**Background**

A rental firm hires out reception robots to hotels, trade fairs and sports venues. It needs a wheeled column with a tilting screen face and a touch display held in two arms, which greets visitors, leads them and answers questions. Units change hands weekly, travel in vans, and are poked, leaned on and pushed by strangers.

**Goals**

- Drive at 0.6 m/s or more, climb 1:12 ramps and cross 8 mm thresholds.
- Work for 10 h at a mean draw of 25 W from a 14.4 V supply, and recharge within 10 h.
- Show the firm's existing content: 10.1 in upright on the face, 15.6 in wide on the touch display.
- Tilt the face 20 degrees each way and hold it with the power off.
- Hold both screens still under a 20 N touch, and let them yield undamaged when someone leans on them.
- Stop before stairs. An emergency stop must also act if its wire breaks.
- Let the depot change battery, tyres and drives without taking the upper body apart.

**Constraints**

- 1,000 robots a year.
- In any pose, at most 450 mm wide, 550 mm deep and 1,300 mm high.
- Mass 17 kg.
- Indoor use at 5 to 35 °C; wiped down between hires.
- No cable within visitors' reach.
- The firm's docks supply 21 V and 3.1 A through two floor plates 128 mm apart, and send a 38 kHz infrared beacon.
- The maker is a mid-sized robot firm that does its own electronics and assembly. Its suppliers cast, forge, machine, print, mould, extrude, weld, form sheet and coat, and the usual catalogues supply motors, bearings and sensors.

## Design

## What the brief loads

A tall, light robot on a small footprint is first a question of balance. I estimate 19.2 kg (188 N), with the centre of mass 19 mm behind the wheel axle and 394 mm high. The cases that size it are:

- **Ramp, 1:12:** 188 N × 0.083 + 4 N rolling = 20 N at the tyres.
- **Threshold, 8 mm:** a 38 mm radius caster needs √(38² − 30²)/30 = 0.78 of its load as push.
- **Touch on the face:** 20 N at the foot of the picture, 160 mm below the tilt axis, is 3.2 N m.
- **Touch on the display:** 20 N at its lower edge, on a lever of 0.31 m about the shoulders, is 6.3 N m.
- **Energy:** 10 h × 25 W = 250 Wh.

## Four choices that fix the layout

| Question | Chosen | Rejected, and why |
|---|---|---|
| Keeping the tyres on the floor | Drives and front casters on one rocking cradle | Rigid base: with the front casters on an 8 mm sill, the tyres hang 8 × 174/278 = 5 mm in the air. Sprung drives: the springs take load off the casters that steady the body. |
| Casters | Omni wheels, 76 mm | Swivel casters with 30 mm trail, turning inside the same skirt, can bear 60 mm further in. |
| Holding the head | Self-locking worm with a slipping clutch | A back-drivable motor rated 1.5 N m gives way under a 3.2 N m touch and drops the face without power. |
| Setting the display | Friction shoulders, set by hand | Motors would have to hold the weight all day and over 10 N m under a touch, and add mass high up. |

An internal metal frame carries neck and arms, so most of the shells are only skins.

## A base that stays on its tyres

The drive wheels are 140 mm in diameter, 302 mm apart. Front casters stand 104 mm ahead of the axle, rear casters 174 mm behind. The cradle hinges 47 mm ahead of the axle, so body weight presses on tyres and front casters together. I estimate 53 N on the front pair, 83 N on the tyres and 53 N on the rear pair. Rubber buffers and pillar heads limit the rocking to −4.6 and +1.2 degrees.

Each wheel has a 20 W gearmotor, 1.5 N m rated, 2 N m peak, 100 rpm:

- Speed: 100/60 × π × 0.14 = 0.73 m/s.
- Ramp: 20 N × 0.07 m/2 = 0.7 N m per wheel.
- Threshold: (0.78 × 53 + 4) N × 0.07 m/2 = 1.6 N m, under the peak. It also needs 45/83 = 0.54 of grip, so wet tile must be tried.
- Bearings: about 42 N per shaft against 200 N allowed.

The chassis is 4 mm steel. Its tails run back beside the rear casters, where their weight offsets arms and display.

## A head that holds, then slips

The gearmotor rides in the head and turns it about a 14 mm axle. Head weight asks about 0.5 N m against 1.5 N m rated. Weight and touch together make 3.7 N m. A tolerance ring lets the axle slip at 6 N m, below the 10 N m that the worm gear bears at rest.

The face panel lies on a taped ledge, so a touch presses it onto its seat. Both cheeks of the head's frame run down towards the chin as ribs.

## Shoulders that give way to a push down

Each arm has a 3 mm steel core clamped between two friction washers by three disc springs at 850 N. With a friction coefficient of 0.37, four linings hold 4 × 850 N × 0.37 × 11.9 mm = 15 N m. Weight (4.4 N m, estimated) and touch (6.3 N m) need 10.7 N m.

About 35 N down on the display's lower edge moves the arms. That puts 35 N × 183 mm = 6.4 N m about the cradle's hinge. The body nods only when the rear casters are unloaded, at 53 N × 221 mm = 11.7 N m. Each core then sees 7.5 N m on a 3 × 24 mm section: 26 MPa.

## Materials and processes

At 1,000 a year the sculpted shells repay moulds. Nearly all flat and folded metal parts are laser cut, without tools of their own.

| Pieces | Material | Process and what it asks |
|---|---|---|
| Skirt, base, waist, torso, head, arm covers, display housing | ABS, 2.5 to 3 mm | Injection moulded: draft, even walls, sunk screw seats; silver ones painted |
| Slot floor and ceiling; face bezel | ABS; acrylic | Laser cut, flat |
| Chassis, cradle, caster brackets | Mild steel S235 | Laser cut, bent, zinc plated |
| Arm cores, stop plates, caster beam | Steel S355 | Laser cut flat, plated |
| Decks, shelf, uprights, spine plate, head frame, display carrier | Aluminium 5052-H32 | Laser cut; folded where needed; clinch nuts for most threads |
| Battery strap and tray, sensor brackets, scanner shelf | Steel DC01 | Laser cut, bent, plated |
| Posts, hinge blocks, clutch block; neck tube | Aluminium 6061-T6; 6063-T6 | Sawn stock, then turned or drilled |
| Shoulder pivots; tilt axle, guide pillars | Aluminium 7075-T6; free-cutting steel | Turned |
| Bushes | Acetal | Turned; run dry |
| Pads and tapes; buffers and neck grommet | Foam; NBR | Die cut |

## Energy, senses and stopping

The pack holds 14.4 V × 20 Ah = 288 Wh. The dock's 3.1 A feeds both robot and charger. The charger's 2 A return 250 Wh/14.4 V = 17.4 Ah in 8.7 h, plus the taper.

A laser scanner looks out of a slot round the body. Four drop sensors look down through the same slot. Two see the floor 470 mm ahead of the front casters, two 455 mm behind the rear ones. Braking at 1.5 m/s², the robot would stop from 0.73 m/s in 0.73²/(2 × 1.5) + 0.73 × 0.04 = 0.21 m. Down a 1:12 ramp this puts (19.2 × 1.5 + 16) N × 0.394 m = 17.7 N m on a robot that tips at about 21 N × 0.885 m = 18.6 N m, so the controller brakes half as hard, and everywhere, since the robot can't tell a ramp from a tilt of its head: 0.73²/(2 × 0.75) + 0.73 × 0.04 = 0.38 m, still less than the drop sensors look ahead. Three sonars in the skirt and one in the waist look ahead, below and above the scanner's plane.

The stop button has two normally closed contacts. One holds the motor supply on. The other holds relays that, on release, brake each wheel motor through a 47 ohm resistor. A broken wire opens at least one of these circuits, so the wheels are braked or at least lose their drive. At 4.7 ohm the resistors would take 15 W each from 0.73 m/s and so pull at least 2 × 15 W/0.73 m/s = 41 N at the tyres, where the gentler stop on a ramp allows 19.2 × 1.5/2 + 16 = 30 N. At 47 ohm, with less than 12 V from the motor, each takes at most 12²/47 = 3.1 W. Both then pull 2 × 3.1 W/0.73 m/s = 8 N, or about 12 N with the friction of the gears. That is too little on a ramp: the wheel brakes asked for below must do the rest.

Motors, wheels, omni casters, battery, screens, computer, scanner, sonars, camera and switches are bought.

## Cables kept inside

Body leads run down a 40 mm duct through the slot. The head's cables climb inside the neck tube, are gripped by a rubber grommet in its front notch, and bow round the tilt axis. Display supply runs inside the left arm, video inside the right.

## Assembly and depot work

Scanner, base shell, waist, uprights and spine go together upwards, then head, torso halves, arms, display and covers. The running gear (chassis, drives, battery, boards and skirt) is built on the bench and slid up four posts from below. Four screws from below, and six plugs behind a rear hatch with two screws, release it again. The price is that even a battery change drops the whole unit.

## Check against the brief

| Target | Verdict |
|---|---|
| 1,000 a year | Processes chosen for it; to be proved in the first batch |
| 450 × 550 × 1,300 mm | Met: 400 wide, about 500 deep with the display raised, about 1,157 high at the worst tilt |
| 17 kg | **Missed:** about 19 kg, to be weighed. Wheel brakes, a larger base and perhaps a larger pack add to that: can the buyer accept it? |
| 0.6 m/s | Met: 0.73 m/s |
| 1:12 ramp, 8 mm threshold | Torque suffices; grip to be tested |
| 10 h at 25 W, 14.4 V | Not shown yet: a new pack's nominal 288 Wh covers 250 Wh, but it is charged to only 16.6 V and cut off at 12 V. What it then gives, also at 5 °C, must be measured, and the pack enlarged if that is too little; missed at the latest once it has lost 13 % of its capacity, so the depot must renew it before then. The current that keeps the wheel brakes open must fit within the 25 W |
| Recharge in 10 h | About 9 h, to be tested |
| Screen sizes | Met: 10.1 and 15.6 in |
| Tilt 20 degrees, held unpowered | Met: 25 degrees each way, worm holds |
| 20 N touch | Joints hold; rocking at the top of the face is close to its limit, to be tested |
| Yield when leaned on | **Missed in part:** at the lower edges the clutch gives way at about 35 N, and the shoulders at about 35 N straight down, but a level push on the foot of the face, 0.9 m up, tips the robot at 188 N × (0.174 − 0.019)/0.9 = 32 N; one on the display's lower edge, 0.71 m up, tips it at 188 N × 0.155/0.71 = 41 N, while the shoulders move only at (15 − 4.4) N m/0.173 m = 61 N; a push at an upper edge has too short a lever, and the robot tips first. Both screens must give way in all these places, above a 20 N touch but before the robot tips; how is to be worked out and tested |
| Stairs, emergency stop | **Missed in part:** stairs are designed for, to be tested; the emergency stop cuts the drive, also when its wire breaks, but can't stop the robot on a ramp until there are wheel brakes |
| Depot changes | Met: six screws and six plugs free the running gear, and the upper body stays whole |
| 5 to 35 °C, wiping, weekly van travel | To be tested; how the robot is strapped down in the van is to be worked out |
| Dock | Contacts 128 mm apart, 38 kHz receiver; docking to be tested |
| Cables out of reach | All run inside; the opening round the neck is to be tested with a finger at both ends of the tilt |

Weak spots, all of them still open:

- **A push from behind.** At shoulder height even a rigid base would fall at 188 N × 123/885 = 26 N. The rocking cradle brings that down to an estimated 21 N. The side is little better. The casters must move out towards the corners of the 450 × 550 mm allowed, and the drop sensors must look as much further ahead and behind, or the 0.38 m stop outruns them; each 10 mm ahead adds 188 N × 10/885 = 2 N, and how far a leaning visitor demands is to be worked out and tested. The model that follows lacks every change I ask for here, and all but the pack's renewal hold up its release.
- **No holding brake.** Unpowered on a 1:12 ramp, the robot rolls away: of the slope's 16 N, rolling takes 4 N, and the resistors hold back the other 12 N only at about 0.73 m/s. Each wheel motor needs a brake that shuts without power and holds, at the wheel, more than 188 N × 0.083 × 0.07 m/2 = 0.55 N m, since the robot will grow heavier. Both brakes and the resistors together may pull no more than 30 N at the tyres, so as not to pitch the robot over. The resistors take up to 12 N of this, which leaves each brake 18 N × 0.07 m/2 = 0.63 N m.
- **Thresholds taken very slowly.** It may stall at a crawl, so it should approach at 0.1 m/s or more. Yet that brings only 19.2 kg × 0.1²/2 = 0.1 J of the 53 N × 8 mm = 0.4 J that lift the front casters, and the tyres' grip must do the rest. If they slip when starting against the sill, the casters must become larger.

design.py (build123d, millimetres) builds the pieces and their assembly, and ends with product, the parts list, where each made piece names the folder of its shop programs. Its other words: bodies: what moves as one, the first standing still; joins: how the copies of a body hold; joints: a tree, each at 0 in the pose drawn; holds_by: the pair that keeps a setting, or hand, or load; stops: copies that meet at the end of a range; rolls: how it runs on the floor; order: each copy with the way it comes from, and how far; show: about six seconds of the product at work; along: threaded on before the wire is fixed; carries: the load of its use; yearly: how many are made in a year; spec: the ratings, loads, sizes and flows of such a product; drives: what moves each axis; harnesses: wires and cables with their ends, holds and runs, cut to length. Part 1 of 4:

FILE: design.py
"""Two-screen reception robot: a wheeled column with a tilting screen face and a touch display held in two arms."""

import math
from functools import cache

from build123d import *


X, Y, Z = Vector(1, 0, 0), Vector(0, 1, 0), Vector(0, 0, 1)
SIDES = (1, -1)  # the robot's left, then its right
CUT, KEEP = Mode.SUBTRACT, Mode.INTERSECT

# Walls, sheets and holes
WALL, THIN, SEAM, DRAFT = 3, 2.5, 0.4, 1.5
PLATE, SHEET = 3, 2
CLEAR = {3: 3.4, 4: 4.5, 5: 5.5, 6: 6.2}
CLINCH_HOLE = {3: 4.2, 4: 5.4}
PILOT, BOSS = 2.3, 6.4  # for 2.9 mm thread-forming screws
CUP_BORE, CUP_FLOOR = {3: 7, 4: 9}, 2.5  # sunk screw seats in the mouldings
LAP = 3  # overlap of shell lips
BUSH_PLAY = 0.15  # comes off the shaft; a plastic bush closes by half of it when it is pressed in

# Heights of the body
SKIRT_BOTTOM, SKIRT_TOP, HEM_GAP, BASE_TOP = 26, 76, 0.8, 324
WAIST_BOTTOM, WAIST_TOP, CHEST_TOP = 339, 421, 804

# Base: z, front, back, half width, fullness
BASE_ROWS = [(70, -152, 223, 137, 2.9), (140, -143, 218, 133, 3.05), (200, -135, 210, 130, 3.25),
             (260, -127, 197, 127, 3.5), (330, -119, 173, 124, 3.8)]
ARCH_X, ARCH_Z, ARCH_R, ARCH_LEAN = 170, 102, 106, 1
FENDER_FLARE = (0.12, 1.6)  # growth of the arch toward the column, in length and in height
ARCH_OPENING_R = 74
COVER_R, COVER_CROWN, COVER_BOSS_R = 92, 20, 80
COVER_BOSSES = [(COVER_BOSS_R * math.cos(math.radians(a)), COVER_BOSS_R * math.sin(math.radians(a))) for a in (15, 90, 165)]
# Skirt: z, share of the base's width, of its depth at the fenders, and of its depth at nose and tail, which cover the casters
SKIRT_ROWS = [(SKIRT_BOTTOM, 0.93, 0.84, 0.94), (28, 0.942, 0.87, 0.966), (33, 0.955, 0.908, 0.986), (42, 0.97, 0.946, 0.994),
              (58, 0.987, 0.982, 0.997), (SKIRT_TOP, 1, 1, 1), (84, 1.003, 1.004, 1.002)]
SKIRT_BLEND = (45, 160)  # from the nose to the fender, across
SONAR_Z, SONAR_X, SONAR_SPLAY, WAIST_SONAR_Z = 58, 80, 28, 390
SONAR_CAN, SONAR_PITCH, DOCK_EYE_D, PORT_DEPTH, GLUE_GAP = 16, 26, 10, 15, 0.5
DRAIN_Y, DRAIN_D, BASE_SPRUE_Y = 20, 6, 140

# Waist and torso: z, front, back, half width, fullness
TORSO_ROWS = [(330, -117, 171, 123, 4), (WAIST_TOP, -113, 162, 120, 4), (520, -109, 154, 118, 4.5),
              (700, -92, 147, 115, 4.8), (880, -70, 142, 110, 5), (990, -56, 139, 107, 5)]
# Line of the chest and shoulders at the sides: y, z
CHEST_LINE = [(-130, 480), (-104, 490), (-82, 503), (-67, 521), (-59, 548), (-52, 590), (-44, 645), (-34, 720),
              (-22, CHEST_TOP), (-8, 866), (15, 909), (53, 939), (112, 963), (160, 972)]
CHEST_CROWN = 7
CHEST_BOSS_X, CHEST_TABS = 70, [(-38, 570), (-8, 770)]
POCKET_FLOOR, POCKET_R = 815, 14
POCKET_ROWS = [(POCKET_FLOOR, 90.5, 86), (985, 94.5, 108)]  # z, half width, back
SHOULDER_Y, SHOULDER_Z = 73, 885
SPEAKER_Y, SPEAKER_Z, GRILLE_D, GRILLE_T, SPEAKER_PITCH = 67, 513, 66, 0.8, 50
PANEL_X, PANEL_LEAN, PANEL_RADII = 128, 1.4, (50, 40)  # the raised side panel
PANEL_SCREW = (45, 561)
BUTTON_Y, BUTTON_Z, BUTTON_X = 25, 438, 119
SPEAKER_X, SPEAKER_RIM, SPEAKER_GASKET, GASKET_SQUEEZE = PANEL_X - 11, 5, (56, 63, 2), 0.6  # gasket: bore, diameter, thickness
STOP_Z, STOP_RISE, STOP_THREAD, STOP_COLLAR, STOP_SCREW_X = 685, 38, 16, 30, 60  # the emergency stop on the back
# Tapped plates bridge the seams of the torso's halves: four up the back, each between two ribs, and one under a shelf in the front,
# screwed through the chest's opening. More ribs prop each flank on its upright
SEAM_PLATE, SEAM_SCREW_X, SEAM_ZS, SEAM_LAND = (40, 14), 13, (460, 600, 770, 920), 0.8
SEAM_SHELF_Z, SEAM_SHELF_DEPTH, RIB_T, RIB_DEPTH, RIB_DRAFT = 462, 16, 1.3, 10, 0.6
FLANK_RIBS = [(500, -40, 10), (590, -28, 20), (700, -8, 25), (790, 2, 30)]  # z, from y, to y

# Head, in its own frame: x across, y up the face, z behind the face
FACE_CENTRE, FACE_LEAN = (0, 14, 1003), 16.5
BEZEL, FACE_ACTIVE, FACE_BODY = (160, 254, 2), (136, 217), (148, 232, 6)
# The panel drops into a pocket from the front, and lies with its steel back on a taped ledge that takes every touch
FACE_PLAY, FACE_TAPE_T, FACE_WINDOW = 0.4, 1, (130, 224)
FACE_BACK = BEZEL[2] + FACE_BODY[2]
HEAD_SPLIT, HEAD_HALF, HEAD_CHIN, HEAD_CROWN, HEAD_RADII = 12, 87, -150, 138, (30, 18)
# depth, chin, crown, half width, radius at the chin, radius at the crown
HEAD_ROWS = [(HEAD_SPLIT - 24, HEAD_CHIN - 7, HEAD_CROWN - 3.6, HEAD_HALF + 1.2, *HEAD_RADII),
             (HEAD_SPLIT, HEAD_CHIN, HEAD_CROWN, HEAD_HALF, *HEAD_RADII), (18, -147, 139, 86.7, 31, 19),
             (23, -134, 139.7, 86.4, 34, 19.5), (36, -86, 141.6, 85.8, 38, 21), (59, -28, 145, 84.6, 38, 24),
             (72, 1, 146, 84, 34, 27), (86, 19, 143.5, 83.3, 30, 31), (98, 35, 132, 77, 28, 32),
             (106, 51, 116, 62, 24, 26), (110, 67, 99, 38, 13, 13)]
HEAD_PULL = 11  # the back leaves its mould this far above the face's normal
CAMERA_UP, CAMERA_D, CAMERA_LUG_D = 141, 15, 25
EAR_UP, EAR_DEPTH, EAR_D = 79, 67, 34
NECK_WINDOW = (55, -42.5, 44)  # width, from, to, as seen along that pull

# Arms, in their own frames: x along the limb, z outward from the core's plane
ARM_X, UPPER_ARM, UPPER_ARM_SWING, FOREARM_RISE = 168, 245, 25, 11
SHOULDER_R, SHOULDER_DROP, SHOULDER_ROOT = 30, 42, -47
CAP_SEAT, CAP_SLANT = 20, 13
ELBOW_R, ELBOW_SIDES = 28, (-22, 30)
# along, half height, inner side, outer side, fullness
UPPER_ARM_ROWS = [(0, 26, -20, 15, 3), (55, 28, -21, 27, 3), (128, 27, -19, 27, 3.2), (140, 24.5, -17, 24.5, 3.2),
                  (200, 22, -15, 23, 3.5), (UPPER_ARM, 21, -14, 22, 3.5)]
FOREARM_ROWS = [(0, 21, -17, 26, 3.2), (18, 22.5, -18, 27, 3.2), (52, 26.5, -19, 28, 3.2),
                (110, 24, -18, 29, 3), (150, 22, -17, 29, 2.7),
                (156, 20.5, -15.5, 27.5, 2.6), (158, 18.5, -13.5, 25.5, 2.6)]
WRIST_ROWS = [(146, 17, -12, 24, 2.6), (176, 17, -12, 24, 2.6)]
HAND_ROWS = [(161, 18, -13, 25, 2.6), (165, 21, -16, 28, 2.7), (178, 23, -19, 31, 3.2), (197, 23, -21, 32, 3.2),
             (214, 20.5, -19, 28, 3), (225, 14.5, -13, 19, 2.6), (229, 6, -6, 9, 2.4)]
FINGER_LINES, SLEEVE_LINE, CUFF_LINE, FOREARM_POCKET = (192, 204), 135, 143, 18

# Display, in its own frame: x across, y up the screen from its lower edge, z behind the glass
DISPLAY_FOOT, DISPLAY_LEAN = (0, -230, 712), 34
DISPLAY, DISPLAY_BEVEL = (366, 228, 21), 8


def turn(angle, length=1.0):
    """The two components of a length at an angle."""
    return length * math.cos(math.radians(angle)), length * math.sin(math.radians(angle))


def leaning(origin, lean):
    """The frame of a screen that leans back."""
    c, s = turn(lean)
    return Plane(origin, x_dir=-X, z_dir=(0, c, -s))


def sideways(side, x, y, z, along=None):
    """A frame on one side of the robot, with z pointing outward."""
    return Plane((side * x, y, z), x_dir=along or Y * side, z_dir=X * side)


HEAD, SCREEN = leaning(FACE_CENTRE, FACE_LEAN), leaning(DISPLAY_FOOT, DISPLAY_LEAN)
HEAD_DRAW = Plane(Rot(-HEAD_PULL, 0, 0))
DOWN_ARM, ALONG_FOREARM = Vector(0, *turn(270 - UPPER_ARM_SWING)), Vector(0, *turn(180 - FOREARM_RISE))
ELBOW = Vector(0, SHOULDER_Y, SHOULDER_Z) + DOWN_ARM * UPPER_ARM
SHOULDER = {s: sideways(s, ARM_X, SHOULDER_Y, SHOULDER_Z, DOWN_ARM) for s in SIDES}
FOREARM = {s: sideways(s, ARM_X, ELBOW.Y, ELBOW.Z, ALONG_FOREARM) for s in SIDES}
CAP = {s: Rot(0, 0, s * UPPER_ARM_SWING) * Pos(0, 0, CAP_SEAT) * Rot(0, -CAP_SLANT, 0) for s in SIDES}
ARCH = {s: Plane(sideways(s, ARCH_X, 0, ARCH_Z).location * Rot(-ARCH_LEAN, 0, 0)) for s in SIDES}
PANEL = {s: Plane(sideways(s, PANEL_X, SPEAKER_Y, SPEAKER_Z).location * Rot(-PANEL_LEAN, 0, 0)) for s in SIDES}
EAR = {s: Plane((s * 84.2, EAR_UP, EAR_DEPTH), x_dir=Y, z_dir=(s, 0, 0.05)) for s in SIDES}

# Frame. Chassis, skirt, drives, battery and board shelf are one unit, the running gear, which slides off the four frame posts
# once their screws are out from below and the body's six plugs are pulled behind the hatch
CHASSIS_Z, CHASSIS_T, POST_LENGTH, SHELF_POST_LENGTH, POST_AF, POST_STUD = 36, 4, 278, 138, 14, 11
CHASSIS_TOP = CHASSIS_Z + CHASSIS_T
SHELF_Z = CHASSIS_TOP + SHELF_POST_LENGTH
DECK_Z = CHASSIS_TOP + POST_LENGTH
WAIST_DECK_Z = WAIST_TOP - WALL - PLATE
SLOT_POST_LENGTH, SLOT_POST_HEX = WAIST_DECK_Z - DECK_Z - PLATE, WAIST_BOTTOM - DECK_Z - PLATE
SLOT_POST_D, SLOT_POST_STUD, RELIEF = 12, 14, 2
PITCH = {3: 0.5, 4: 0.7, 5: 0.8, 6: 1, 10: 1.5}
TAP_DEPTH = {4: 11, 5: 14}  # blind holes are drilled 3 deeper
# The chassis' tails run back beside the rear casters, where their weight offsets that of arms and display
CHASSIS_HALF = [(58, -58), (82, -88), (126, -88), (126, 104), (103, 163), (63, 210), (56, 119)]
POST_X, POST_YS = 86, (-45, 112)
POSTS = [(s * POST_X, y) for s in SIDES for y in POST_YS]
SHELF_POST_X, SHELF_POST_YS, POST_GUIDE, POST_ACCESS = 107, (-78, POST_YS[1]), 18, 13
SHELF_POSTS = [(s * SHELF_POST_X, y) for s in SIDES for y in SHELF_POST_YS]
SKIRT_SCREWS = [(s * x, y) for s in SIDES for x, y in ((90, -66), (84, 134))]
BASE_SCREWS = [(s * 94, y) for s in SIDES for y in (-10, 75)]
WAIST_SCREWS = [(s * 55, y) for s in SIDES for y in (-80, 137)]
DUCT_Y, DUCT_D, DUCT_SPAN = 85, 40, (DECK_Z - 3, WAIST_BOTTOM + 6)
UPRIGHT_X, SPINE_Y, SPINE_BOTTOM = 100, 98, 655
SPINE_SCREWS = [(s * 85, z) for s in SIDES for z in (680, 785)]
COLLAR_SCREWS = [(s * 55, 62) for s in SIDES]
SHOULDER_SCREWS = [(SHOULDER_Y + s * 22.5, SHOULDER_Z) for s in SIDES]

# Wheel drive, along its axle from the gearmotor's face
WHEEL_R, TYRE_T, WHEEL_SPAN, HUB_END, MOTOR_X = 70, 8, (6, 36), 31, 130
MOTOR_SHAFT, MOTOR_PILOT, SHAFT_END, WHEEL_WASHER = 10, 25, HUB_END - 1, (4.3, 16, 2)
KEY_W, KEY_SPAN, KEYWAY = 3, (10, 26), (3.2, 6.4)  # DIN 6885 A 3 x 3 x 16; the keyway's floor and roof, from the axis
MOTOR_HOLES = [turn(45 + 90 * k, 17.5) for k in range(4)]

# Four omni wheels serve as casters, a pair in the nose and a pair in the tail. Having no trail they bear at the ends of the
# footprint whichever way it last drove, and a 10 mm sill asks 0.92 of their load
CASTER_R, CASTER_W, CASTER_YS, CASTER_AXLE = 38, 24, (-104, 174), 25  # axle: shoulder screw ISO 7379 8 x 25, M6
BRACKET_HALF, BRACKET_REACH, BRACKET_EYE, BRACKET_SPAN = 26, 39, 7, (64, 90)
BRACKET_HOLES = [(s * 11, z) for s in SIDES for z in (70, 84)]
CASTER_X, BEAM_Y, TAIL_Y = BRACKET_HALF + CASTER_AXLE / 2, CASTER_YS[0] + BRACKET_REACH, CASTER_YS[1] - BRACKET_REACH
BEAM_HALF, BEAM_T, BEAM_LAP, BEAM_HOLES = 122, 4, 16, [(s * 114, z) for s in SIDES for z in (70, 84)]

# The drives and the front casters share one cradle that rocks on a hinge between them; the rear casters are fast to the chassis.
# So the weight itself keeps 80 N on the tyres over sills and ramps, and no spring lifts the body. The cradle's tail meets rubber
# buffers once the front casters stand 10 mm high or the body is shoved forward onto them, and the pillars' heads once they hang
# 3 mm low
CRADLE_Y, CRADLE_Z, CRADLE_RANGE = -47, 53, (-4.6, 1.2)
CRADLE_WEB, CRADLE_TAB = (27.5, 96), (21, 58, 57)  # web: y, top; stop tab: width, rear end, top
HINGE_D, HINGE_LENGTH, HINGE_THREAD, HINGE_PLAY = 8, 12, 9.5, 0.4  # shoulder screw ISO 7379 8 x 12, M6
HINGE_X = MOTOR_X + PLATE + HINGE_PLAY - HINGE_LENGTH
HINGE_BLOCK, HINGE_BORE = (20, 32, 20), HINGE_D + 0.1
HINGE_BUSH = (12, 16, MOTOR_X - HINGE_X - HINGE_PLAY, PLATE)  # diameter, flange diameter, flange thickness, length of the seat
HINGE_BLOCKS, BLOCK_HOLES = [(s * (HINGE_X - HINGE_BLOCK[0] / 2), CRADLE_Y) for s in SIDES], [(0, s * 10) for s in SIDES]
PILLAR_X, PILLAR_Y = 112, 45
PILLARS = [(s * PILLAR_X, PILLAR_Y) for s in SIDES]
PILLAR_STEPS = [(8, 19.1), (16, 23)]  # diameter, up to
CRADLE_BUFFER = (7.7, 16, 6)  # bore, diameter, height; it grips its pillar

# Supply, sensors and boards
BATTERY, BATTERY_Y, STRAP_SCREW_X, PAD_T, PAD_SQUEEZE, PAD_CORNER = (150, 58, 70), 67, 92, 6, 2, 3
CONTACT_X, CONTACT_Y, CONTACT_PIN, CONTACT_T, CONTACT_POST = 64, 110, 11, 0.5, 42
CONTACT_DISC = (3.2, 8, 0.5, 0.55)  # keeps the contact tight as its post creeps
TERMINAL_Z = CONTACT_POST + CONTACT_DISC[3] + 2.4
EARTH, RING_T = (70, 135), 0.8
# Four drop sensors in the waist look down through the scanner's slot. Their spots lie outside the tyres' tracks, 470 mm ahead of the
# front casters and 455 behind the rear ones; from 0.73 m/s the robot stops in 380 mm (0.75 m/s2 after 40 ms)
DROP_WINDOWS = [(s * 70, y) for y in (-102.5, 156) for s in SIDES]  # where each beam leaves the slot's ceiling
DROP_DIP, DROP_SPLAY, DROP_SETBACK, DROP_SNOUT = 35, 12, 24, 8
DROP_HOLES, DROP_FEET = [(s * 9, 0) for s in SIDES], [(s * 8, 42) for s in SIDES]
DROP_SEAT = Plane((0, *turn(DROP_DIP, DROP_SETBACK)), x_dir=-X, z_dir=(0, *turn(DROP_DIP)))
SCANNER_Y, SCANNER_Z, SCANNER_D = -55, 302, 76
SCANNER_HOLES = [turn(45 + 90 * k, 28) for k in range(4)]
SCANNER_SHELF_HOLES = [(s * 58, t * 20) for s in SIDES for t in SIDES]
STANDOFF, BOARD_T = 8, 1.6
MOTION_BOARD, POWER_BOARD, CHEST_BOARD = (150, 90), (150, 60), (100, 46)
MOTION_HOLES = [(s * 70, t * 40) for s in SIDES for t in SIDES] + [(0, s * 26) for s in SIDES]
POWER_HOLES = [(x, t * 25) for x in (-70, 18, 70) for t in SIDES]
CHEST_HOLES = [(s * 45, t * 18) for s in SIDES for t in SIDES]
MOTION, POWER = Plane((0, -5, SHELF_Z + STANDOFF)), Plane((0, 80, SHELF_Z + STANDOFF))
CHEST = Plane((0, SPINE_Y + PLATE - STANDOFF, 684), x_dir=X, z_dir=-Y)
# Each wheel's brake resistor is cooled by the board shelf: 1.5 W when the robot is pushed at 0.5 m/s, 3.1 W as a stop from 0.73 m/s begins
BRAKES, BRAKE_HOLES, BRAKE_LUG = [Plane((s * 99, 56, SHELF_Z + SHEET)) for s in SIDES], [(s * 9.9, s * 9.15) for s in SIDES], (25, 7)

# Neck and tilt drive
NECK, NECK_SPAN, NECK_ACCESS, NECK_MITRE = (50, 25, 2), (735, 1000), 9, 55  # the slanted foot lays the cables' tie open
NECK_BOLT_ZS, NECK_SCREWS = (747, 790), [(s * 10, 980) for s in SIDES]
NECK_BOLTS = [(s * 17, z) for z in NECK_BOLT_ZS for s in SIDES]
NECK_BACK = SPINE_Y + PLATE + NECK[1]
NECK_PLAY, NECK_PLUG, NECK_TONGUE = 0.6, 48, 30  # the neck plate is a channel that plugs into the tube
# The head's cables leave the tube through a notch in its front. A rubber grommet covers the notch's floor and grips them there;
# from it they bow round the front of the tilt axis to the head's spacers, clear of all metal
NECK_NOTCH, NECK_GROMMET_T, NECK_EAR = (36, 30, 6), 5, 6  # notch: width, depth, corner
NECK_GROMMET_Z = NECK_SPAN[1] - NECK_NOTCH[1]
NECK_GRIPS = {"bundle": (-7, 10, 6.4), "video": (8, 10, 3.4)}  # x, y from the tube's front, diameter
TILT_UP, TILT_DEPTH, CHEEK_X, TILT_MOTOR_ANGLE = 52, 72, 28, 212
TILT_AXLE_D, TILT_SCREW_X, TILT_SHAFT, TILT_BORE, TILT_PIN_X, TILT_PIN = 14, 8, 8, 18, 18, (3, 12)
# The axle is held in the clutch block by a tolerance ring, which slips at 6 N m: over the 3.7 of the head's weight and 20 N on the
# foot of the face, under the 10 that the worm gear bears
CLUTCH_BLOCK, CLUTCH_LEAD, CLUTCH_TAP, CLUTCH_GROOVE = (44, 35, 20), 0.8, 9, (12.5, 14)  # groove: diameter, width
TILT_BUSH = (17, 19, 5.7, 1.9)  # diameter, flange diameter, flange thickness, length of the seat
TILT_MOTOR_HOLES = [(x, s * 13) for x in (-12, 28) for s in SIDES]
TILT = HEAD.from_local_coords((0, TILT_UP, TILT_DEPTH))
CLUTCH_BACK = NECK_BACK - NECK[2] - PLATE - TILT.Y
TILT_MOTOR = Plane((CHEEK_X + SHEET, TILT_UP, TILT_DEPTH), x_dir=(0, *turn(TILT_MOTOR_ANGLE)), z_dir=-X)
HEAD_FRAME_SCREWS = [(s * x, y) for x, y in ((16, -134), (28, 126)) for s in SIDES]
CHIN_SCREWS, HEAD_SPACERS, HEAD_SPACER = [(s * 52, -133) for s in SIDES], [(s * 52, 108) for s in SIDES], 70
CHEEK_SPAN, CHEEK_TOE = (-110, 56), 24  # the cheeks run down to the chin as ribs, which carry a touch on the face to the axle
CHEEK_SEAT = (CHEEK_SPAN[0] - 2, 76)
COMPUTER, COMPUTER_UP, CHEEK_SCREWS = (85, 56), 94, [(-41, y) for y in (CHEEK_SPAN[0] + 10, 46)]
COMPUTER_HOLES = [(s * 38.5, t * 24) for s in SIDES for t in SIDES]

# Shoulder pivot, arm core and display carrier
PIVOT_D, PIVOT_JOURNAL, PIVOT_FLATS, PIVOT_END, PIVOT_SPIGOT = 30, 16, (11, 2.2, 5.3), 18.5, (10, 2.5)
PIVOT_ROOT = UPRIGHT_X + PLATE - ARM_X
PIVOT_HOLES = [turn(120 * k, 10.5) for k in range(3)]
FRICTION_T, SHOULDER_BUSH, SHOULDER_RANGE, CORE_W = 1.5, (19, 2.8), (-8, 22), 24
STOP_PIN_R, STOP_PIN_D, STOP_T = 19, 6, 3
# Disc spring: bore, diameter, thickness, fitted height. Three in series give 850 N at 1.3 mm and are flat at 2.7. The nut bears on them
# alone; with the cap off it is turned until 35 N down on the display's lower edge moves the arms. The four linings then hold 15 N m,
SHOULDER_DISC, DISC_COUNT, PIVOT_THREAD, SHOULDER_WASHER = (10.2, 28, 1, 1.47), 3, 10, (10.5, 20, 2)
DISC_SEAT = PLATE / 2 + FRICTION_T + STOP_T
WASHER_SEAT = DISC_SEAT + DISC_COUNT * SHOULDER_DISC[3]
GUIDE_END = 10  # the plain shank guides the springs up to here
CAP_CATCH_Y, CAP_CATCH_DEPTH = 17, 8
UPPER_BOSSES, UPPER_CUPS = [(75, 0), (190, 0)], [turn(UPPER_ARM_SWING, 25), (152, 0)]
FOREARM_CUPS, FOREARM_INNER_CUPS, HAND_SCREW = [(90, 0)], [(45, 0), (122, 0)], (203, 9)
# The bare panel is taped onto the carrier by its steel back; the housing is screwed to standoffs on the carrier
GLASS_SPAN, LCD, PANEL_TAPE, TAPE_YS = (0.3, 2.3), (351, 216, 3.2), (300, 16, 1.5), (32, 171)
LCD_BACK = GLASS_SPAN[1] + LCD[2]
CARRIER_Z, CARRIER_STANDOFF, HOUSING_FLOOR = LCD_BACK + PANEL_TAPE[2], (4, 7.1, 6), 2  # standoff: thread, diameter, length
HOUSING_SEAT, WRIST_HOLES = CARRIER_Z + CARRIER_STANDOFF[2], [(11, 39), (11, 55)]
HOUSING_SCREWS = [(s * 120, y) for s in SIDES for y in (55, 155)]

# Hole patterns that two pieces share
STRAP_SCREWS = [(s * STRAP_SCREW_X, BATTERY_Y) for s in SIDES]
BLOCK_SCREWS = [(x + u, y + v) for x, y in HINGE_BLOCKS for u, v in BLOCK_HOLES]
CHASSIS_TAPS = {4: SKIRT_SCREWS + STRAP_SCREWS + [EARTH]}
SHELF_STANDOFFS = [board.from_local_coords(p) for board, points in ((MOTION, MOTION_HOLES), (POWER, POWER_HOLES)) for p in points]
BRAKE_SCREWS = [brake.from_local_coords(p) for brake in BRAKES for p in BRAKE_HOLES]

# Service: the hatch for plugs and fuses, the chest panel's studs, and grommets (bore, hole, flange)
HATCH_HALF, HATCH_SPAN, HATCH_LEDGE, HATCH_SEAT, HATCH_HOOK_Z = 82, (96, 292), 6, 196, 112
HATCH_SCREWS = [(s * 12, HATCH_SEAT, SHELF_Z + 12) for s in SIDES]
STUD_GROMMET, CABLE_GROMMET, GROMMET_LIP, STUD_COLLAR = (4.6, 8, 12), (44, 50, 56), 1.5, 1.5
STUD_SEAT, DECK_WINDOW, ARM_WINDOW = GROMMET_LIP + STUD_COLLAR, (0, DUCT_Y - 10), (45, 745)

# Bridges for cable ties
TIE_HOLE, TIE_SPAN = CLEAR[4], 12
NECK_TIE, DECK_TIE, NOSE_TIE, TONGUE_TIE = (0, 752), (-40, 12), (0, -82), (0, 140)
SPEAKER_TIE, TRUNK_TIE, SHOULDER_TIE = (70, 580), (0, 545), (66, 800)
COUPLING_Z, COUPLING_TIE_X = 768, 50

# Mouths of the sockets of bought units, each in its unit's frame
WHEEL_SOCKET, TILT_SOCKET, DISPLAY_SOCKET, VIDEO_SOCKET = (0, 18.5, -101), (74, 0, -31), (10 - ARM_X, 11, 13), (ARM_X - 8.5, 11, 13)
SONAR_SOCKET, DROP_SOCKET, DOCK_SOCKET, FACE_SOCKET = (0, 10, 16.5), (0, 0, 16), (0, 7, 12.9), (52, 90, 7)
SPEAKER_SOCKET, BUTTON_SOCKET, STOP_SOCKET = (0, -23, -9), (0, 0, -18), (0, 0, -21)
COMPUTER_SOCKETS = {"link": (0, -22, 7.6), "camera": (0, 22, 7.6), 1: (26, 8, 7.6), -1: (-26, 8, 7.6), "panel": (42.5, -4, 2.6),
                    "video": (-43, 4, 3.25)}

# Plugs of the made boards: kind, x, y, turn, nets from pin 1 on
MOTOR_NETS = {m: [f"{m}_{first}", f"{m}_OUT2", "+3V3", f"{m}_A", f"{m}_B", "GND"]
              for m, first in (("LEFT", "MOTOR"), ("RIGHT", "MOTOR"), ("TILT", "OUT1"))}
FEED_NETS, TRUNK_NETS = ["VSYS", "VMOT", "GND", "GND"], ["VTRUNK", "GND", "TX", "RX", *MOTOR_NETS["TILT"]]
BRAKE_NETS = {m: [f"{m}_BRAKE", f"{m}_OUT2"] for m in ("LEFT", "RIGHT")}  # in the motor's own plug, so that no motor runs without its brake
STATUS_NETS, DROP_NETS = ["COIL", "DOCKED", "CHARGING", "GND"], [["+5V", f"DROP{k + 1}", "GND"] for k in range(len(DROP_WINDOWS))]
POWER_PLUGS = {
    "J1": ("VH", -32, 22, 0, ["BAT", "GND"]),
    "J2": ("VH", 54, 22, 0, ["CHARGE", "GND", "GND"]),
    "J3": ("PH", -14, 25, 0, ["ON", "ALIVE"]),
    "J4": ("Micro-Fit", 4, 24, 0, ["VSTOP", "COIL", "RUN", "VSTOP"]),  # the stop loop's; no other lead has a plug of this family
    "J5": ("VH", -28, -23, 0, FEED_NETS),
    "J6": ("XH", -50, 24, 0, ["NTC", "GND"]),
    "J7": ("XH", 54, -25, 0, STATUS_NETS),
}
MOTION_PLUGS = {
    "J1": ("VH", -50, 12, 0, FEED_NETS),
    "J2": ("XH", 0, 39, 0, TRUNK_NETS),
    "J3": ("XH", 69, -10.5, 90, BRAKE_NETS["LEFT"] + MOTOR_NETS["LEFT"]),
    "J4": ("XH", -69, -10.5, 90, BRAKE_NETS["RIGHT"] + MOTOR_NETS["RIGHT"]),
    **{f"J{5 + k}": ("PH", x, y, 0, ["+3V3", "TRIG", f"ECHO{k + 1}", "GND"]) for k, (x, y) in enumerate([(24, -40), (0, -40), (-24, -40), (27, 40)])},
    "J9": ("PH", -70, 20, 90, [net for nets in DROP_NETS for net in nets]),
    "J10": ("XH", 69, 22, 90, STATUS_NETS),
    "J11": ("XH", 56, 39, 0, ["+3V3", "BEACON", "GND"]),
    "J12": ("PH", -30, 40, 0, ["+5V", "SCAN_RX", "SCAN_TX", "SCAN_PWM", "GND"]),
}
CHEST_PLUGS = {
    "J1": ("XH", 0, -16, 0, TRUNK_NETS),
    "J2": ("PH", 9, 16, 0, ["VHEAD", "GND", "TX", "RX", "SPKR1", "SPKR2", "SPKL1", "SPKL2"]),
    "J3": ("PH", -15, 16, 0, MOTOR_NETS["TILT"]),
    "J4": ("XH", 30, 16, 0, ["VDISP", "GND"]),
    "J5": ("PH", 32, -16, 0, ["SPKL1", "SPKL2"]),
    "J6": ("PH", -32, -16, 0, ["SPKR1", "SPKR2"]),
}


# ---------------------------------------------------------------- features


def peg(at, way, d, length, draft=0.0):
    """A round pin from a point along a direction; with draft it widens on its way."""
    start = Plane(at, z_dir=way)
    if not draft:
        return Solid.make_cylinder(d / 2, length, start)
    return Solid.make_cone(d / 2, d / 2 + length * math.tan(math.radians(draft)), length, start)


def slab(x=(-600, 600), y=(-600, 600), z=(-600, 1300)):
    """All that lies between the given limits."""
    return Solid.make_box(x[1] - x[0], y[1] - y[0], z[1] - z[0], Plane((x[0], y[0], z[0])))


def holes(points, way, d, depth, draft=0.0):
    add([peg(p, way, d, depth, draft) for p in points], mode=CUT)


def pierce(points, d):
    """Round holes in the open sketch."""
    with Locations(*[tuple(p) for p in points]):
        Circle(d / 2, mode=CUT)


def tie_bridges(points):
    """A pair of holes for a cable tie at each point."""
    return [(u + s * TIE_SPAN / 2, v) for u, v in points for s in SIDES]


def bosses(points, way, d, length, within):
    """Drafted bosses from their free ends into the wall."""
    add([(peg(p, way, d, length, 0.75) & within).solid() for p in points])


def screw_cups(points, way, size, length, within, floor=CUP_FLOOR):
    """Sunk screw seats: a cup from the wall down to the points, open to the outside."""
    bosses(points, way, CUP_BORE[size] + 4, length, within)
    holes([Vector(p) + way * floor for p in points], way, CUP_BORE[size], length, 0.75)
    holes(points, way, CLEAR[size], floor + 1)


def spin(profile):
    """Revolves a profile of (radius, z) about Z."""
    with BuildSketch(Plane.XZ, mode=Mode.PRIVATE) as section:
        Polygon(*profile, align=None)
    revolve(section.sketch, Axis.Z)


def shaft(profile, bore=0):
    """Revolves an outer profile that runs from one end to the other."""
    spin([(bore / 2, profile[0][1]), *profile, (bore / 2, profile[-1][1])])


def blind(at, way, d, depth, drill, further):
    """A tapped or reamed blind hole, with the drilled hole and its point beyond it."""
    floor = Plane(Vector(at) + way * (depth + further), z_dir=way)
    add([peg(at, way, d, depth), peg(at, way, drill, depth + further), Solid.make_cone(drill / 2, 0, 0.3 * drill, floor)], mode=CUT)


def tapped(at, way, size, depth=None):
    blind(at, way, size, depth or TAP_DEPTH[size], size - PITCH[size], 3)


def thread_relief(size, z):
    add(peg((0, 0, z), Z, size + 1, RELIEF) - peg((0, 0, z), Z, size - 1.4 * PITCH[size], RELIEF), mode=CUT)


def ring(bore, d, length):
    with BuildPart() as tube:
        shaft([(d / 2, 0), (d / 2, length)], bore)
    return tube.part


def bent(plane, line, t, start, end, r=None):
    """Bent sheet: its middle line on a plane, from start to end along the plane's normal."""
    points = [Vector(p) for p in line]
    left = [Z.cross(b - a).normalized() for a, b in zip(points, points[1:])]
    mitres = [(a + b) * (t / 2 / (1 + a.dot(b))) for a, b in zip(left[:1] + left, left + left[-1:])]
    with BuildSketch(plane.offset(start), mode=Mode.PRIVATE) as section:
        Polygon(*[p - m for p, m in zip(points, mitres)], *[p + m for p, m in zip(points, mitres)][::-1], align=None)
        for k in range(1, len(points) - 1):
            inward = mitres[k] * math.copysign(1, left[k - 1].cross(left[k]).Z)
            for corner, radius in ((points[k] + inward, r or t), (points[k] - inward, (r or t) + t)):
                fillet(section.vertices().sort_by_distance(corner)[0], radius)
    extrude(section.sketch, end - start, dir=plane.z_dir)


def link(big, small, distance, angle=0):
    """A face round two circles: the large one at the origin, the small one at a distance."""
    c, s = turn(math.degrees(math.acos((big - small) / distance)))
    a, b = Vector(big * c, big * s), Vector(distance + small * c, small * s)
    a2, b2 = Vector(a.X, -a.Y), Vector(b.X, -b.Y)
    rim = [Edge.make_three_point_arc(a, (-big, 0), a2), Edge.make_line(a2, b2),
           Edge.make_three_point_arc(b2, (distance + small, 0), b), Edge.make_line(b, a)]
    return Face(Wire(rim)).rotate(Axis.Z, angle)


# ---------------------------------------------------------------- sculpted skins


def eased(rows, count):
    """Rows at even steps, on curves that pass through the given ones and never overshoot them."""
    steps = [math.hypot(b[0] - a[0], max(abs(v - u) for u, v in zip(a[1:5], b[1:5]))) for a, b in zip(rows, rows[1:])]
    rates = [[(v - u) / h for u, v in zip(a, b)] for a, b, h in zip(rows, rows[1:], steps)]
    inner = [[2 * p * q / (p + q) if p * q > 0 else 0 for p, q in zip(a, b)] for a, b in zip(rates, rates[1:])]
    slopes, out = [rates[0], *inner, rates[-1]], []
    for i in range(count):
        s, k = i * sum(steps) / (count - 1), 0
        while k < len(steps) - 1 and s > steps[k]:
            s, k = s - steps[k], k + 1
        t, h = s / steps[k], steps[k]
        out.append([(1 + 2 * t) * (1 - t) ** 2 * a + t * (1 - t) ** 2 * h * p + t * t * (3 - 2 * t) * b + t * t * (t - 1) * h * q
                    for a, b, p, q in zip(rows[k], rows[k + 1], slopes[k], slopes[k + 1])])
    return out


def stations(rows, inset, count):
    """Sections (x, y0, y1, z0, z1, ...) of the body that lies an even wall inside the rows."""
    fine = eased(rows, 800)
    first, last = rows[0][0] + inset, rows[-1][0] - inset
    kept = [r for r in fine if first - 1e-6 <= r[0] <= last + 1e-6]
    out = []
    for i in range(count):
        row = kept[round(i * (len(kept) - 1) / (count - 1))]
        x = {0: first, count - 1: last}.get(i, row[0])
        near = [(r, math.sqrt(inset**2 - (r[0] - x) ** 2)) for r in fine if abs(r[0] - x) < inset] or [(row, 0)]
        limits = [max(r[k] + e for r, e in near) if k % 2 else min(r[k] - e for r, e in near) for k in range(1, 5)]
        out.append((x, *limits, *row[5:]))
    return out


def oval(x, y0, y1, z0, z1, fullness):
    """A section across X, widest at z = 0 and drafted from there; fullness 2 is an ellipse, 5 nearly square."""
    k, middle, edges = (8 * 2 ** (-1 / fullness) - 4) / 3, (y0 + y1) / 2, []
    for quarter, (y, z) in enumerate([(y1, z1), (y0, z1), (y0, z0), (y1, z0)]):
        corner = y - math.copysign(z * math.tan(math.radians(DRAFT)), y - middle)
        poles = [(x, y, 0), (x, y + k * (corner - y), k * z), (x, middle + k * (corner - middle), z), (x, middle, z)]
        edges.append(Edge.make_bezier(*(poles[::-1] if quarter % 2 else poles)))
    return Wire(edges)


def tablet(z, y0, y1, half, low_r, high_r):
    """A section across Z: a rectangle with one radius at its lower corners and another at its upper ones."""
    corners = [(half - high_r, y1 - high_r, high_r), (high_r - half, y1 - high_r, high_r),
               (low_r - half, y0 + low_r, low_r), (half - low_r, y0 + low_r, low_r)]
    arcs = [[Vector(x, y, z) + Vector(*turn(90 * k + a, r)) for a in (0, 45, 90)] for k, (x, y, r) in enumerate(corners)]
    return Wire([edge for a, b in zip(arcs, arcs[1:] + arcs[:1]) for edge in (Edge.make_three_point_arc(*a), Edge.make_line(a[2], b[0]))])


def tray(z0, z1, y0, y1, half, radii, draft=0.0):
    """A rounded prism along Z that widens from z0 to z1 by its draft."""
    more = abs(z1 - z0) * math.tan(math.radians(draft))
    return Solid.make_loft([tablet(z0, y0, y1, half, *radii),
                            tablet(z1, y0 - more, y1 + more, half + more, *(r + more for r in radii))], ruled=True)


def limb(rows, inset, count=20):
    """A limb along X, with both ends drafted from z = 0."""
    full = [(x, -half, half, inner, outer, n) for x, half, inner, outer, n in rows]
    first, last, lean = rows[0][0] + inset + 0.1, rows[-1][0] - inset - 0.1, 40 * math.tan(math.radians(1))
    with BuildPart() as body:
        add(Solid.make_loft([oval(*r) for r in stations(full, inset, count)]))
        with BuildSketch(Plane.XZ):
            Polygon((first, 0), (first + lean, -40), (last - lean, -40), (last, 0), (last - lean, 40), (first + lean, 40), align=None)
        extrude(amount=40, both=True, mode=KEEP)
    return body.part


def base_ring(row, covered=False):
    """Points round the base at one height: the column blended into the two fenders, or into the wheel covers."""
    z, front, back, half, n = row

    def beyond(x, y):
        column = ((x / half) ** n + abs((2 * y - front - back) / (back - front)) ** n) ** (1 / n)
        length, height = (max(ARCH_R + flare * (ARCH_X - x), 1) for flare in FENDER_FLARE)
        fender = math.hypot(y / (length + 0.03 * (ARCH_Z - z)), max(z - ARCH_Z, 0) * (height**-8 + 215**-8) ** (1 / 8))
        size = (column**-18 + (fender**12 + (x / 205) ** 12) ** -1.5) ** (-1 / 18)
        side = x / (ARCH_X + (COVER_CROWN + 1.5) * (1 - min((y / ARCH_R) ** 2, 2)))
        return size**90 + side**90 > 1 if covered and size < 2 else size > 1

    ring = []
    for k in range(96):
        (c, s), low, high = turn(90 + k * 3.75), 60, 260
        while high - low > 0.001:
            r = (low + high) / 2
            low, high = (low, r) if beyond(abs(r * c), r * s) else (r, high)
        ring.append(Vector(low * c, low * s, z))
    return ring


def drawn_in(rings, inset):
    """The rings of the surface that lies an even wall further in."""
    out = []
    for i, ring in enumerate(rings):
        below, above = rings[max(i - 1, 0)], rings[min(i + 1, len(rings) - 1)]
        normals = [(ring[(k + 1) % len(ring)] - ring[k - 1]).cross(above[k] - below[k]).normalized() for k in range(len(ring))]
        out.append([p - Vector(n.X, n.Y) * (inset / (1 - n.Z**2)) for p, n in zip(ring, normals)])
    return out


def closed_curve(points):
    return Wire([Edge.make_spline(points, periodic=True, parameters=list(range(len(points) + 1)))])


def through_rings(rings, inset):
    return Solid.make_loft([closed_curve(points) for points in drawn_in(rings, inset)])


@cache
def base_skin(inset):
    with BuildPart() as skin:
        add(through_rings([base_ring(row) for row in eased(BASE_ROWS, 22)], inset))
        for side in SIDES:
            split(bisect_by=ARCH[side].offset(-inset), keep=Keep.BOTTOM)
    return skin.part


@cache
def hem():
    """The line where base and skirt meet."""
    return base_ring(min(eased(BASE_ROWS, 260), key=lambda row: abs(row[0] - SKIRT_TOP)), covered=True)


def hem_line(inset, z):
    return closed_curve(drawn_in([[Vector(p.X, p.Y, z + k) for p in hem()] for k in (0, 1)], inset)[0])


@cache
def skirt_skin(inset):
    fine = [r for r in eased([(z, *(200 * share for share in shares)) for z, *shares in SKIRT_ROWS], 800) if r[0] >= SKIRT_BOTTOM + inset - 1e-6]
    rows = [(SKIRT_BOTTOM + inset, *fine[0][1:]), *(fine[k * (len(fine) - 1) // 17] for k in range(1, 18))]
    near, far = SKIRT_BLEND
    blend = [turn(90 * min(max((abs(p.X) - near) / (far - near), 0), 1))[0] ** 2 for p in hem()]
    return through_rings([[Vector(p.X * wide / 200, p.Y * (deep + (ends - deep) * k) / 200, z) for p, k in zip(hem(), blend)]
                          for z, wide, deep, ends in rows], inset)


STANDING = Plane((0, 0, 0), x_dir=Z, z_dir=-X)


@cache
def torso_skin(inset):
    rows = [(z, front, back, -half, half, n) for z, front, back, half, n in TORSO_ROWS]
    return Solid.make_loft([STANDING * oval(*r) for r in stations(rows, inset, 12)])


def torso_ring(z, inset, at=None):
    """The torso's outline at a height, drawn in, and laid at that height or another."""
    _, front, back, half, n = min(eased(TORSO_ROWS, 661), key=lambda row: abs(row[0] - z))
    return STANDING * oval(z if at is None else at, front + inset, back - inset, inset - half, half - inset, n)


@cache
def behind_chest(inset):
    """All that lies behind and under the crowned surface of chest and shoulders."""
    line = Edge.make_spline([Vector(0, y, z) for y, z in CHEST_LINE])
    points = [line @ (k / 48) + (line % (k / 48)).cross(X) * inset for k in range(49)]
    sections = []
    for x, forward in ((-130, -2), (0, CHEST_CROWN), (130, -2)):
        curve = [p + Vector(x, -forward, 0) for p in points]
        corners = [curve[-1], Vector(x, 250, curve[-1].Z), Vector(x, 250, 300), Vector(x, curve[0].Y, 300), curve[0]]
        sections.append(Wire([Edge.make_spline(curve), *(Edge.make_line(a, b) for a, b in zip(corners, corners[1:]))]))
    return Solid.make_loft(sections)


@cache
def chin_pocket(more):
    """The hollow between the shoulders in which the chin swings."""
    with BuildPart() as pocket:
        for z, half, back in POCKET_ROWS:
            with BuildSketch(Plane.XY.offset(z - more)):
                with Locations((0, back + more)):
                    Rectangle(2 * (half + more), 200, align=(Align.CENTER, Align.MAX))
        loft(ruled=True)
        fillet(pocket.edges().filter_by_position(Axis.Z, 0, 950), POCKET_R + more)
    return pocket.part


@cache
def flank_skin(inset):
    """The torso with the raised panel on its left side."""
    low, high = (r - inset for r in PANEL_RADII)
    rise = Vector(SHOULDER_Y - SPEAKER_Y, SHOULDER_Z - SPEAKER_Z)
    outline = link(low + 2, high + 2, rise.length, rise.get_angle(X))
    with BuildPart() as skin:
        extrude(PANEL[1].offset(-40) * outline, 40 - inset, dir=PANEL[1].z_dir, taper=4)
        fillet(skin.faces().sort_by(Axis.X)[-1].edges(), 8 - inset)
        add(torso_skin(inset))
    return skin.part


@cache
def head_skin(inset):
    rows = [(z, chin, crown, -half, half, low, high) for z, chin, crown, half, low, high in HEAD_ROWS]
    sections = []
    for z, chin, crown, _, half, low, high in stations(rows, inset, 48):
        sections.append(tablet(z, chin, crown, half, *(min(r - inset, 0.46 * (crown - chin)) for r in (low, high))))
    with BuildPart() as skin:
        add(peg(Vector(0, CAMERA_UP, HEAD_SPLIT) - HEAD_DRAW.z_dir * 4, HEAD_DRAW.z_dir, CAMERA_LUG_D - 0.3 - 2 * inset, 26 - inset, -2))
        fillet(skin.edges().sort_by(Axis.Z)[-1], 9 - inset)
        add(Solid.make_loft(sections))
    return skin.part


def head_outline(z0, z1, inset, draft=0.0):
    return tray(z0, z1, HEAD_CHIN + inset, HEAD_CROWN - inset, HEAD_HALF - inset, [r - inset for r in HEAD_RADII], draft)


def teardrop(inset):
    """The outline of the shoulder, with its tip along x."""
    return link(SHOULDER_R - inset, 12 - inset, SHOULDER_DROP - 12)


@cache
def upper_arm_skin(inset):
    """The left upper arm with its shoulder barrel, which stays open toward the torso."""
    barrel = teardrop(inset).rotate(Axis.Z, UPPER_ARM_SWING)
    with BuildPart() as skin:
        extrude(barrel, 40, dir=Z, taper=1)
        extrude(barrel, inset - SHOULDER_ROOT, dir=-Z, taper=1)
        add(limb(UPPER_ARM_ROWS, inset, 30))
        split(bisect_by=Plane(CAP[1]).offset(-inset), keep=Keep.BOTTOM)
    return skin.part


@cache
def forearm_skin(inset):
    """Elbow knuckle, forearm, wrist and hand."""
    inner, outer, r = ELBOW_SIDES[0] + inset, ELBOW_SIDES[1] - inset, ELBOW_R - inset
    with BuildPart() as skin:
        spin([(0, inner), (r - 0.6, inner), (r, 0), (r - 0.8, outer), (0, outer)])
        rims = skin.edges().filter_by(GeomType.CIRCLE).sort_by(Axis.Z)
        fillet([rims[0], rims[-1]], 7 - inset)
        add(limb(FOREARM_ROWS, inset, 40))
        add(limb(WRIST_ROWS, inset, 2))
        add(limb(HAND_ROWS, inset, 24))
    return skin.part


@cache
def display_skin(inset):
    width, height, depth = DISPLAY
    side = depth - DISPLAY_BEVEL - 0.4 * inset
    rows = [(-abs(inset), inset, 10), (side, inset + 0.3, 10), (depth - inset, DISPLAY_BEVEL + 0.3 + 0.4 * inset, 13)]
    return Solid.make_loft([tablet(z, e, height - e, width / 2 - e, r - e, r - e) for z, e, r in rows], ruled=True)


@cache
def cover_dome(inset):
    with BuildPart() as dome:
        with BuildSketch(Plane.XZ):
            with BuildLine():
                rim, top = (COVER_R - 1.1 * inset, 0), (0, COVER_CROWN - inset)
                Bezier(rim, (COVER_R - 5 - 0.6 * inset, 13 - 0.9 * inset), (60, COVER_CROWN - inset), top)
                Polyline(top, (0, 0), rim)
            make_face()
        revolve(axis=Axis.Z)
    return dome.part.rotate(Axis.Z, -90)


# ---------------------------------------------------------------- body shells


def facing(x, y, z, splay=0):
    """The frame of a sensor in a wall, with z pointing into the robot."""
    c, s = turn(splay)
    return Plane((x, y, z), x_dir=(-c, -s, 0), z_dir=(-s, c, 0))


SONARS = [facing(SONAR_X, -134, SONAR_Z, SONAR_SPLAY), facing(0, -149.7, SONAR_Z),
          facing(-SONAR_X, -134, SONAR_Z, -SONAR_SPLAY), Plane((0, -113.8, WAIST_SONAR_Z), x_dir=X, z_dir=Y)]
DOCK_EYE = facing(0, 220, SONAR_Z, 180)
# The drop sensors' windows in the slot's ceiling, with y pointing back along the beam
DROP_FRAMES = [Plane(Pos(x, y, WAIST_BOTTOM) * Rot(0, 0, 180 * (y > 0) - math.copysign(DROP_SPLAY, x * y))) for x, y in DROP_WINDOWS]


def sonar_ports(frame):
    """Where the drill starts, its way and its diameter. The cans lie on the floors of their ports, and glue fills the rest."""
    return [(frame.from_local_coords((s * SONAR_PITCH / 2, 0, 7 - PORT_DEPTH)) + Z * GLUE_GAP / 2, frame.z_dir, SONAR_CAN + GLUE_GAP) for s in SIDES]


SKIRT_PORTS = [*(port for frame in SONARS[:3] for port in sonar_ports(frame)),
               (DOCK_EYE.offset(6 - PORT_DEPTH).origin + Z * GLUE_GAP / 2, -Y, DOCK_EYE_D + GLUE_GAP), ((0, DRAIN_Y, SKIRT_BOTTOM - 2), Z, DRAIN_D)]
BASE_PORTS = [*((arch.from_local_coords(p), -arch.z_dir, CLEAR[3]) for arch in ARCH.values() for p in COVER_BOSSES),
              ((0, BASE_SPRUE_Y, BASE_TOP), -Z, DRAIN_D)]
HATCH_PORT = ((0, BASE_ROWS[0][2], HATCH_HOOK_Z), -Y, DRAIN_D)  # a hook pulls the hatch out here


def with_ports(moulding, ports, depth=PORT_DEPTH):
    with BuildPart() as shell:
        add(moulding)
        add([peg(*port, depth) for port in ports], mode=CUT)
    return shell.part


def wheel_wells():
    x = MOTOR_X + sum(WHEEL_SPAN) / 2
    return [Pos(s * x, 0, 0) * tray(SKIRT_BOTTOM - 2, CHASSIS_TOP + 4, -65, 65, 17.5, (4, 4), 1) for s in SIDES]


def caster_wells():
    return [Pos(s * CASTER_X, y, 0) * tray(SKIRT_BOTTOM - 2, CHASSIS_TOP + 4, -CASTER_R - 1.5, CASTER_R + 1.5, CASTER_W / 2 + 2, (4, 4), 1)
            for s in SIDES for y in CASTER_YS]


def skirt_moulding():
    with BuildPart() as skirt:
        add(skirt_skin(0) & slab(z=(0, SKIRT_TOP - HEM_GAP)))
        add(skirt_skin(WALL), mode=CUT)
        lip = Face(hem_line(WALL / 2 + 0.2, SKIRT_TOP - HEM_GAP), [hem_line(WALL - 0.1, SKIRT_TOP - HEM_GAP)])
        add(Solid.extrude(lip, Z * LAP) & slab(x=(-150, 150)))
        screw_cups([(x, y, CHASSIS_Z) for x, y in SKIRT_SCREWS], -Z, 4, 14, slab(z=(SKIRT_BOTTOM + 1, 99)))
        posts = [Vector(s * CONTACT_X, CONTACT_Y, CONTACT_POST) for s in SIDES]
        bosses(posts, -Z, 8, 20, slab(z=(SKIRT_BOTTOM + 1, 99)))
        holes(posts, -Z, CLEAR[3] + 0.3, 20, -0.5)
        add([peg((p.X, p.Y + CONTACT_PIN, SKIRT_BOTTOM), -Z, 3, 1.5, -1) for p in posts])
        holes([(x, y, SKIRT_BOTTOM - 2) for x, y in POSTS], Z, POST_ACCESS, 8, 1)
        add(wheel_wells() + caster_wells(), mode=CUT)
    return skirt.part


def make_skirt():
    return with_ports(skirt_moulding(), SKIRT_PORTS)


def arch_opening(side, reach=5):
    outline = Pos(0, -60) * link(ARCH_OPENING_R + 3, ARCH_OPENING_R, 60, 90)
    return ARCH[side] * Solid.extrude(Pos(0, 0, -6) * outline, Z * (6 + reach))

def hatch_room(more):
    """The hatch's opening in the back of the base, grown all round."""
    low, high = HATCH_SPAN
    return Plane((0, 0, 0), x_dir=-X, z_dir=Y) * tray(155, 300, low - more, high + more, HATCH_HALF + more, (8 + more, 8 + more))


def hatch_opening():
    return hatch_room(0) + (hatch_room(HATCH_LEDGE) - base_skin(WALL / 2))


def hatch_moulding():
    with BuildPart() as hatch:
        add(base_skin(0) & hatch_room(HATCH_LEDGE - SEAM))
        add([base_skin(WALL / 2) - hatch_room(-1)], mode=CUT)
        add(base_skin(WALL), mode=CUT)
        screw_cups(HATCH_SCREWS, Y, 3, 25, base_skin(1))
        holes(HATCH_SCREWS, Y, CLEAR[3] + 0.8, CUP_FLOOR + 1)
    return hatch.part


def make_service_hatch():
    return with_ports(hatch_moulding(), [HATCH_PORT])


def base_moulding():
    with BuildPart() as shell:
        add(base_skin(0) & slab(z=(SKIRT_TOP, BASE_TOP)))
        add(base_skin(WALL) & slab(z=(0, BASE_TOP - WALL)), mode=CUT)
        add(Solid.extrude(Face(hem_line(WALL / 2, SKIRT_TOP - 1)), Z * (LAP + 1)) & slab(x=(-152, 152)), mode=CUT)
        add(tray(BASE_TOP - WALL - 1, BASE_TOP + 1, -98, 128, 68, (15, 15), 1), mode=CUT)
        holes([(x, y, BASE_TOP) for x, y in POSTS], -Z, POST_AF + 4, 5)
        holes([(x, y, BASE_TOP) for x, y in BASE_SCREWS], -Z, CLEAR[4] + 0.5, 5)
        add([*(arch_opening(side) for side in SIDES), hatch_opening()], mode=CUT)
    return shell.part


def make_base_shell():
    return with_ports(base_moulding(), BASE_PORTS, 2 * WALL)


def make_wheel_cover():
    with BuildPart() as cover:
        add(cover_dome(0))
        add(cover_dome(THIN), mode=CUT)
        bosses(COVER_BOSSES, Z, BOSS, COVER_CROWN, cover_dome(1))
        holes(COVER_BOSSES, Z, PILOT, 7.2)
        split(bisect_by=Plane((0, SKIRT_TOP - ARCH_Z, 0), z_dir=(0, 1, -0.02)))
    return cover.part


def waist_moulding():
    with BuildPart() as waist:
        add(torso_skin(0) & slab(z=(WAIST_BOTTOM, WAIST_TOP)))
        add(torso_skin(WALL) & slab(z=(0, WAIST_TOP - WALL)), mode=CUT)
        add(Solid.extrude(Face(torso_ring(WAIST_BOTTOM, WALL / 2, WAIST_BOTTOM - 1)), Z * (SHEET + 1.1)), mode=CUT)
        rim = [Solid.extrude(Face(torso_ring(WAIST_TOP, WALL + more)), Z * LAP) for more in (0.5, 2.3)]
        add(rim[0] - rim[1])
        add(tray(WAIST_TOP - WALL - 1, WAIST_TOP + 0.5, -58, 123, UPRIGHT_X + 5, (3, 3), 1), mode=CUT)
        holes([(x, y, WAIST_TOP) for x, y in WAIST_SCREWS], -Z, CLEAR[4] + 0.5, 5)
    return waist.part


def make_waist():
    return with_ports(waist_moulding(), sonar_ports(SONARS[3]))


SPEAKER_HOLES = [(s * SPEAKER_PITCH / 2, t * SPEAKER_PITCH / 2) for s in SIDES for t in SIDES]


def torso_wall(z, back=True):
    """The point of the torso's inner face on its seam."""
    row = min(eased(TORSO_ROWS, 661), key=lambda row: abs(row[0] - z))
    return Vector(0, row[2] - WALL if back else row[1] + WALL, z)


# The seats of the seam plates, with z pointing toward the screws' heads, and the plastic under each head
SEAM_SEATS = [*((Plane(torso_wall(z) - Y * SEAM_LAND, x_dir=X, z_dir=(torso_wall(z + 8) - torso_wall(z - 8)).cross(X)), WALL + 0.55) for z in SEAM_ZS),
              (Plane(torso_wall(SEAM_SHELF_Z, False) + Y * (SEAM_PLATE[1] / 2 + 1)), RIB_T + 0.3)]


def seam_ports(side):
    return [(seat.from_local_coords((side * SEAM_SCREW_X, 0, thick)), -seat.z_dir, CLEAR[3] + 0.2) for seat, thick in SEAM_SEATS]


def rib(x, length, y0, y1, z):
    """A level rib from its free edge at x into the wall, with its underside at z there."""
    ends = [Plane.YZ.offset(x + reach) * Pos((y0 + y1) / 2, z + RIB_T / 2) * Wire.make_rect(y1 - y0 + more, RIB_T + more)
            for reach in (0, length) for more in [2 * reach * math.tan(math.radians(RIB_DRAFT))]]
    return Solid.make_loft(ends, ruled=True) & torso_skin(2)
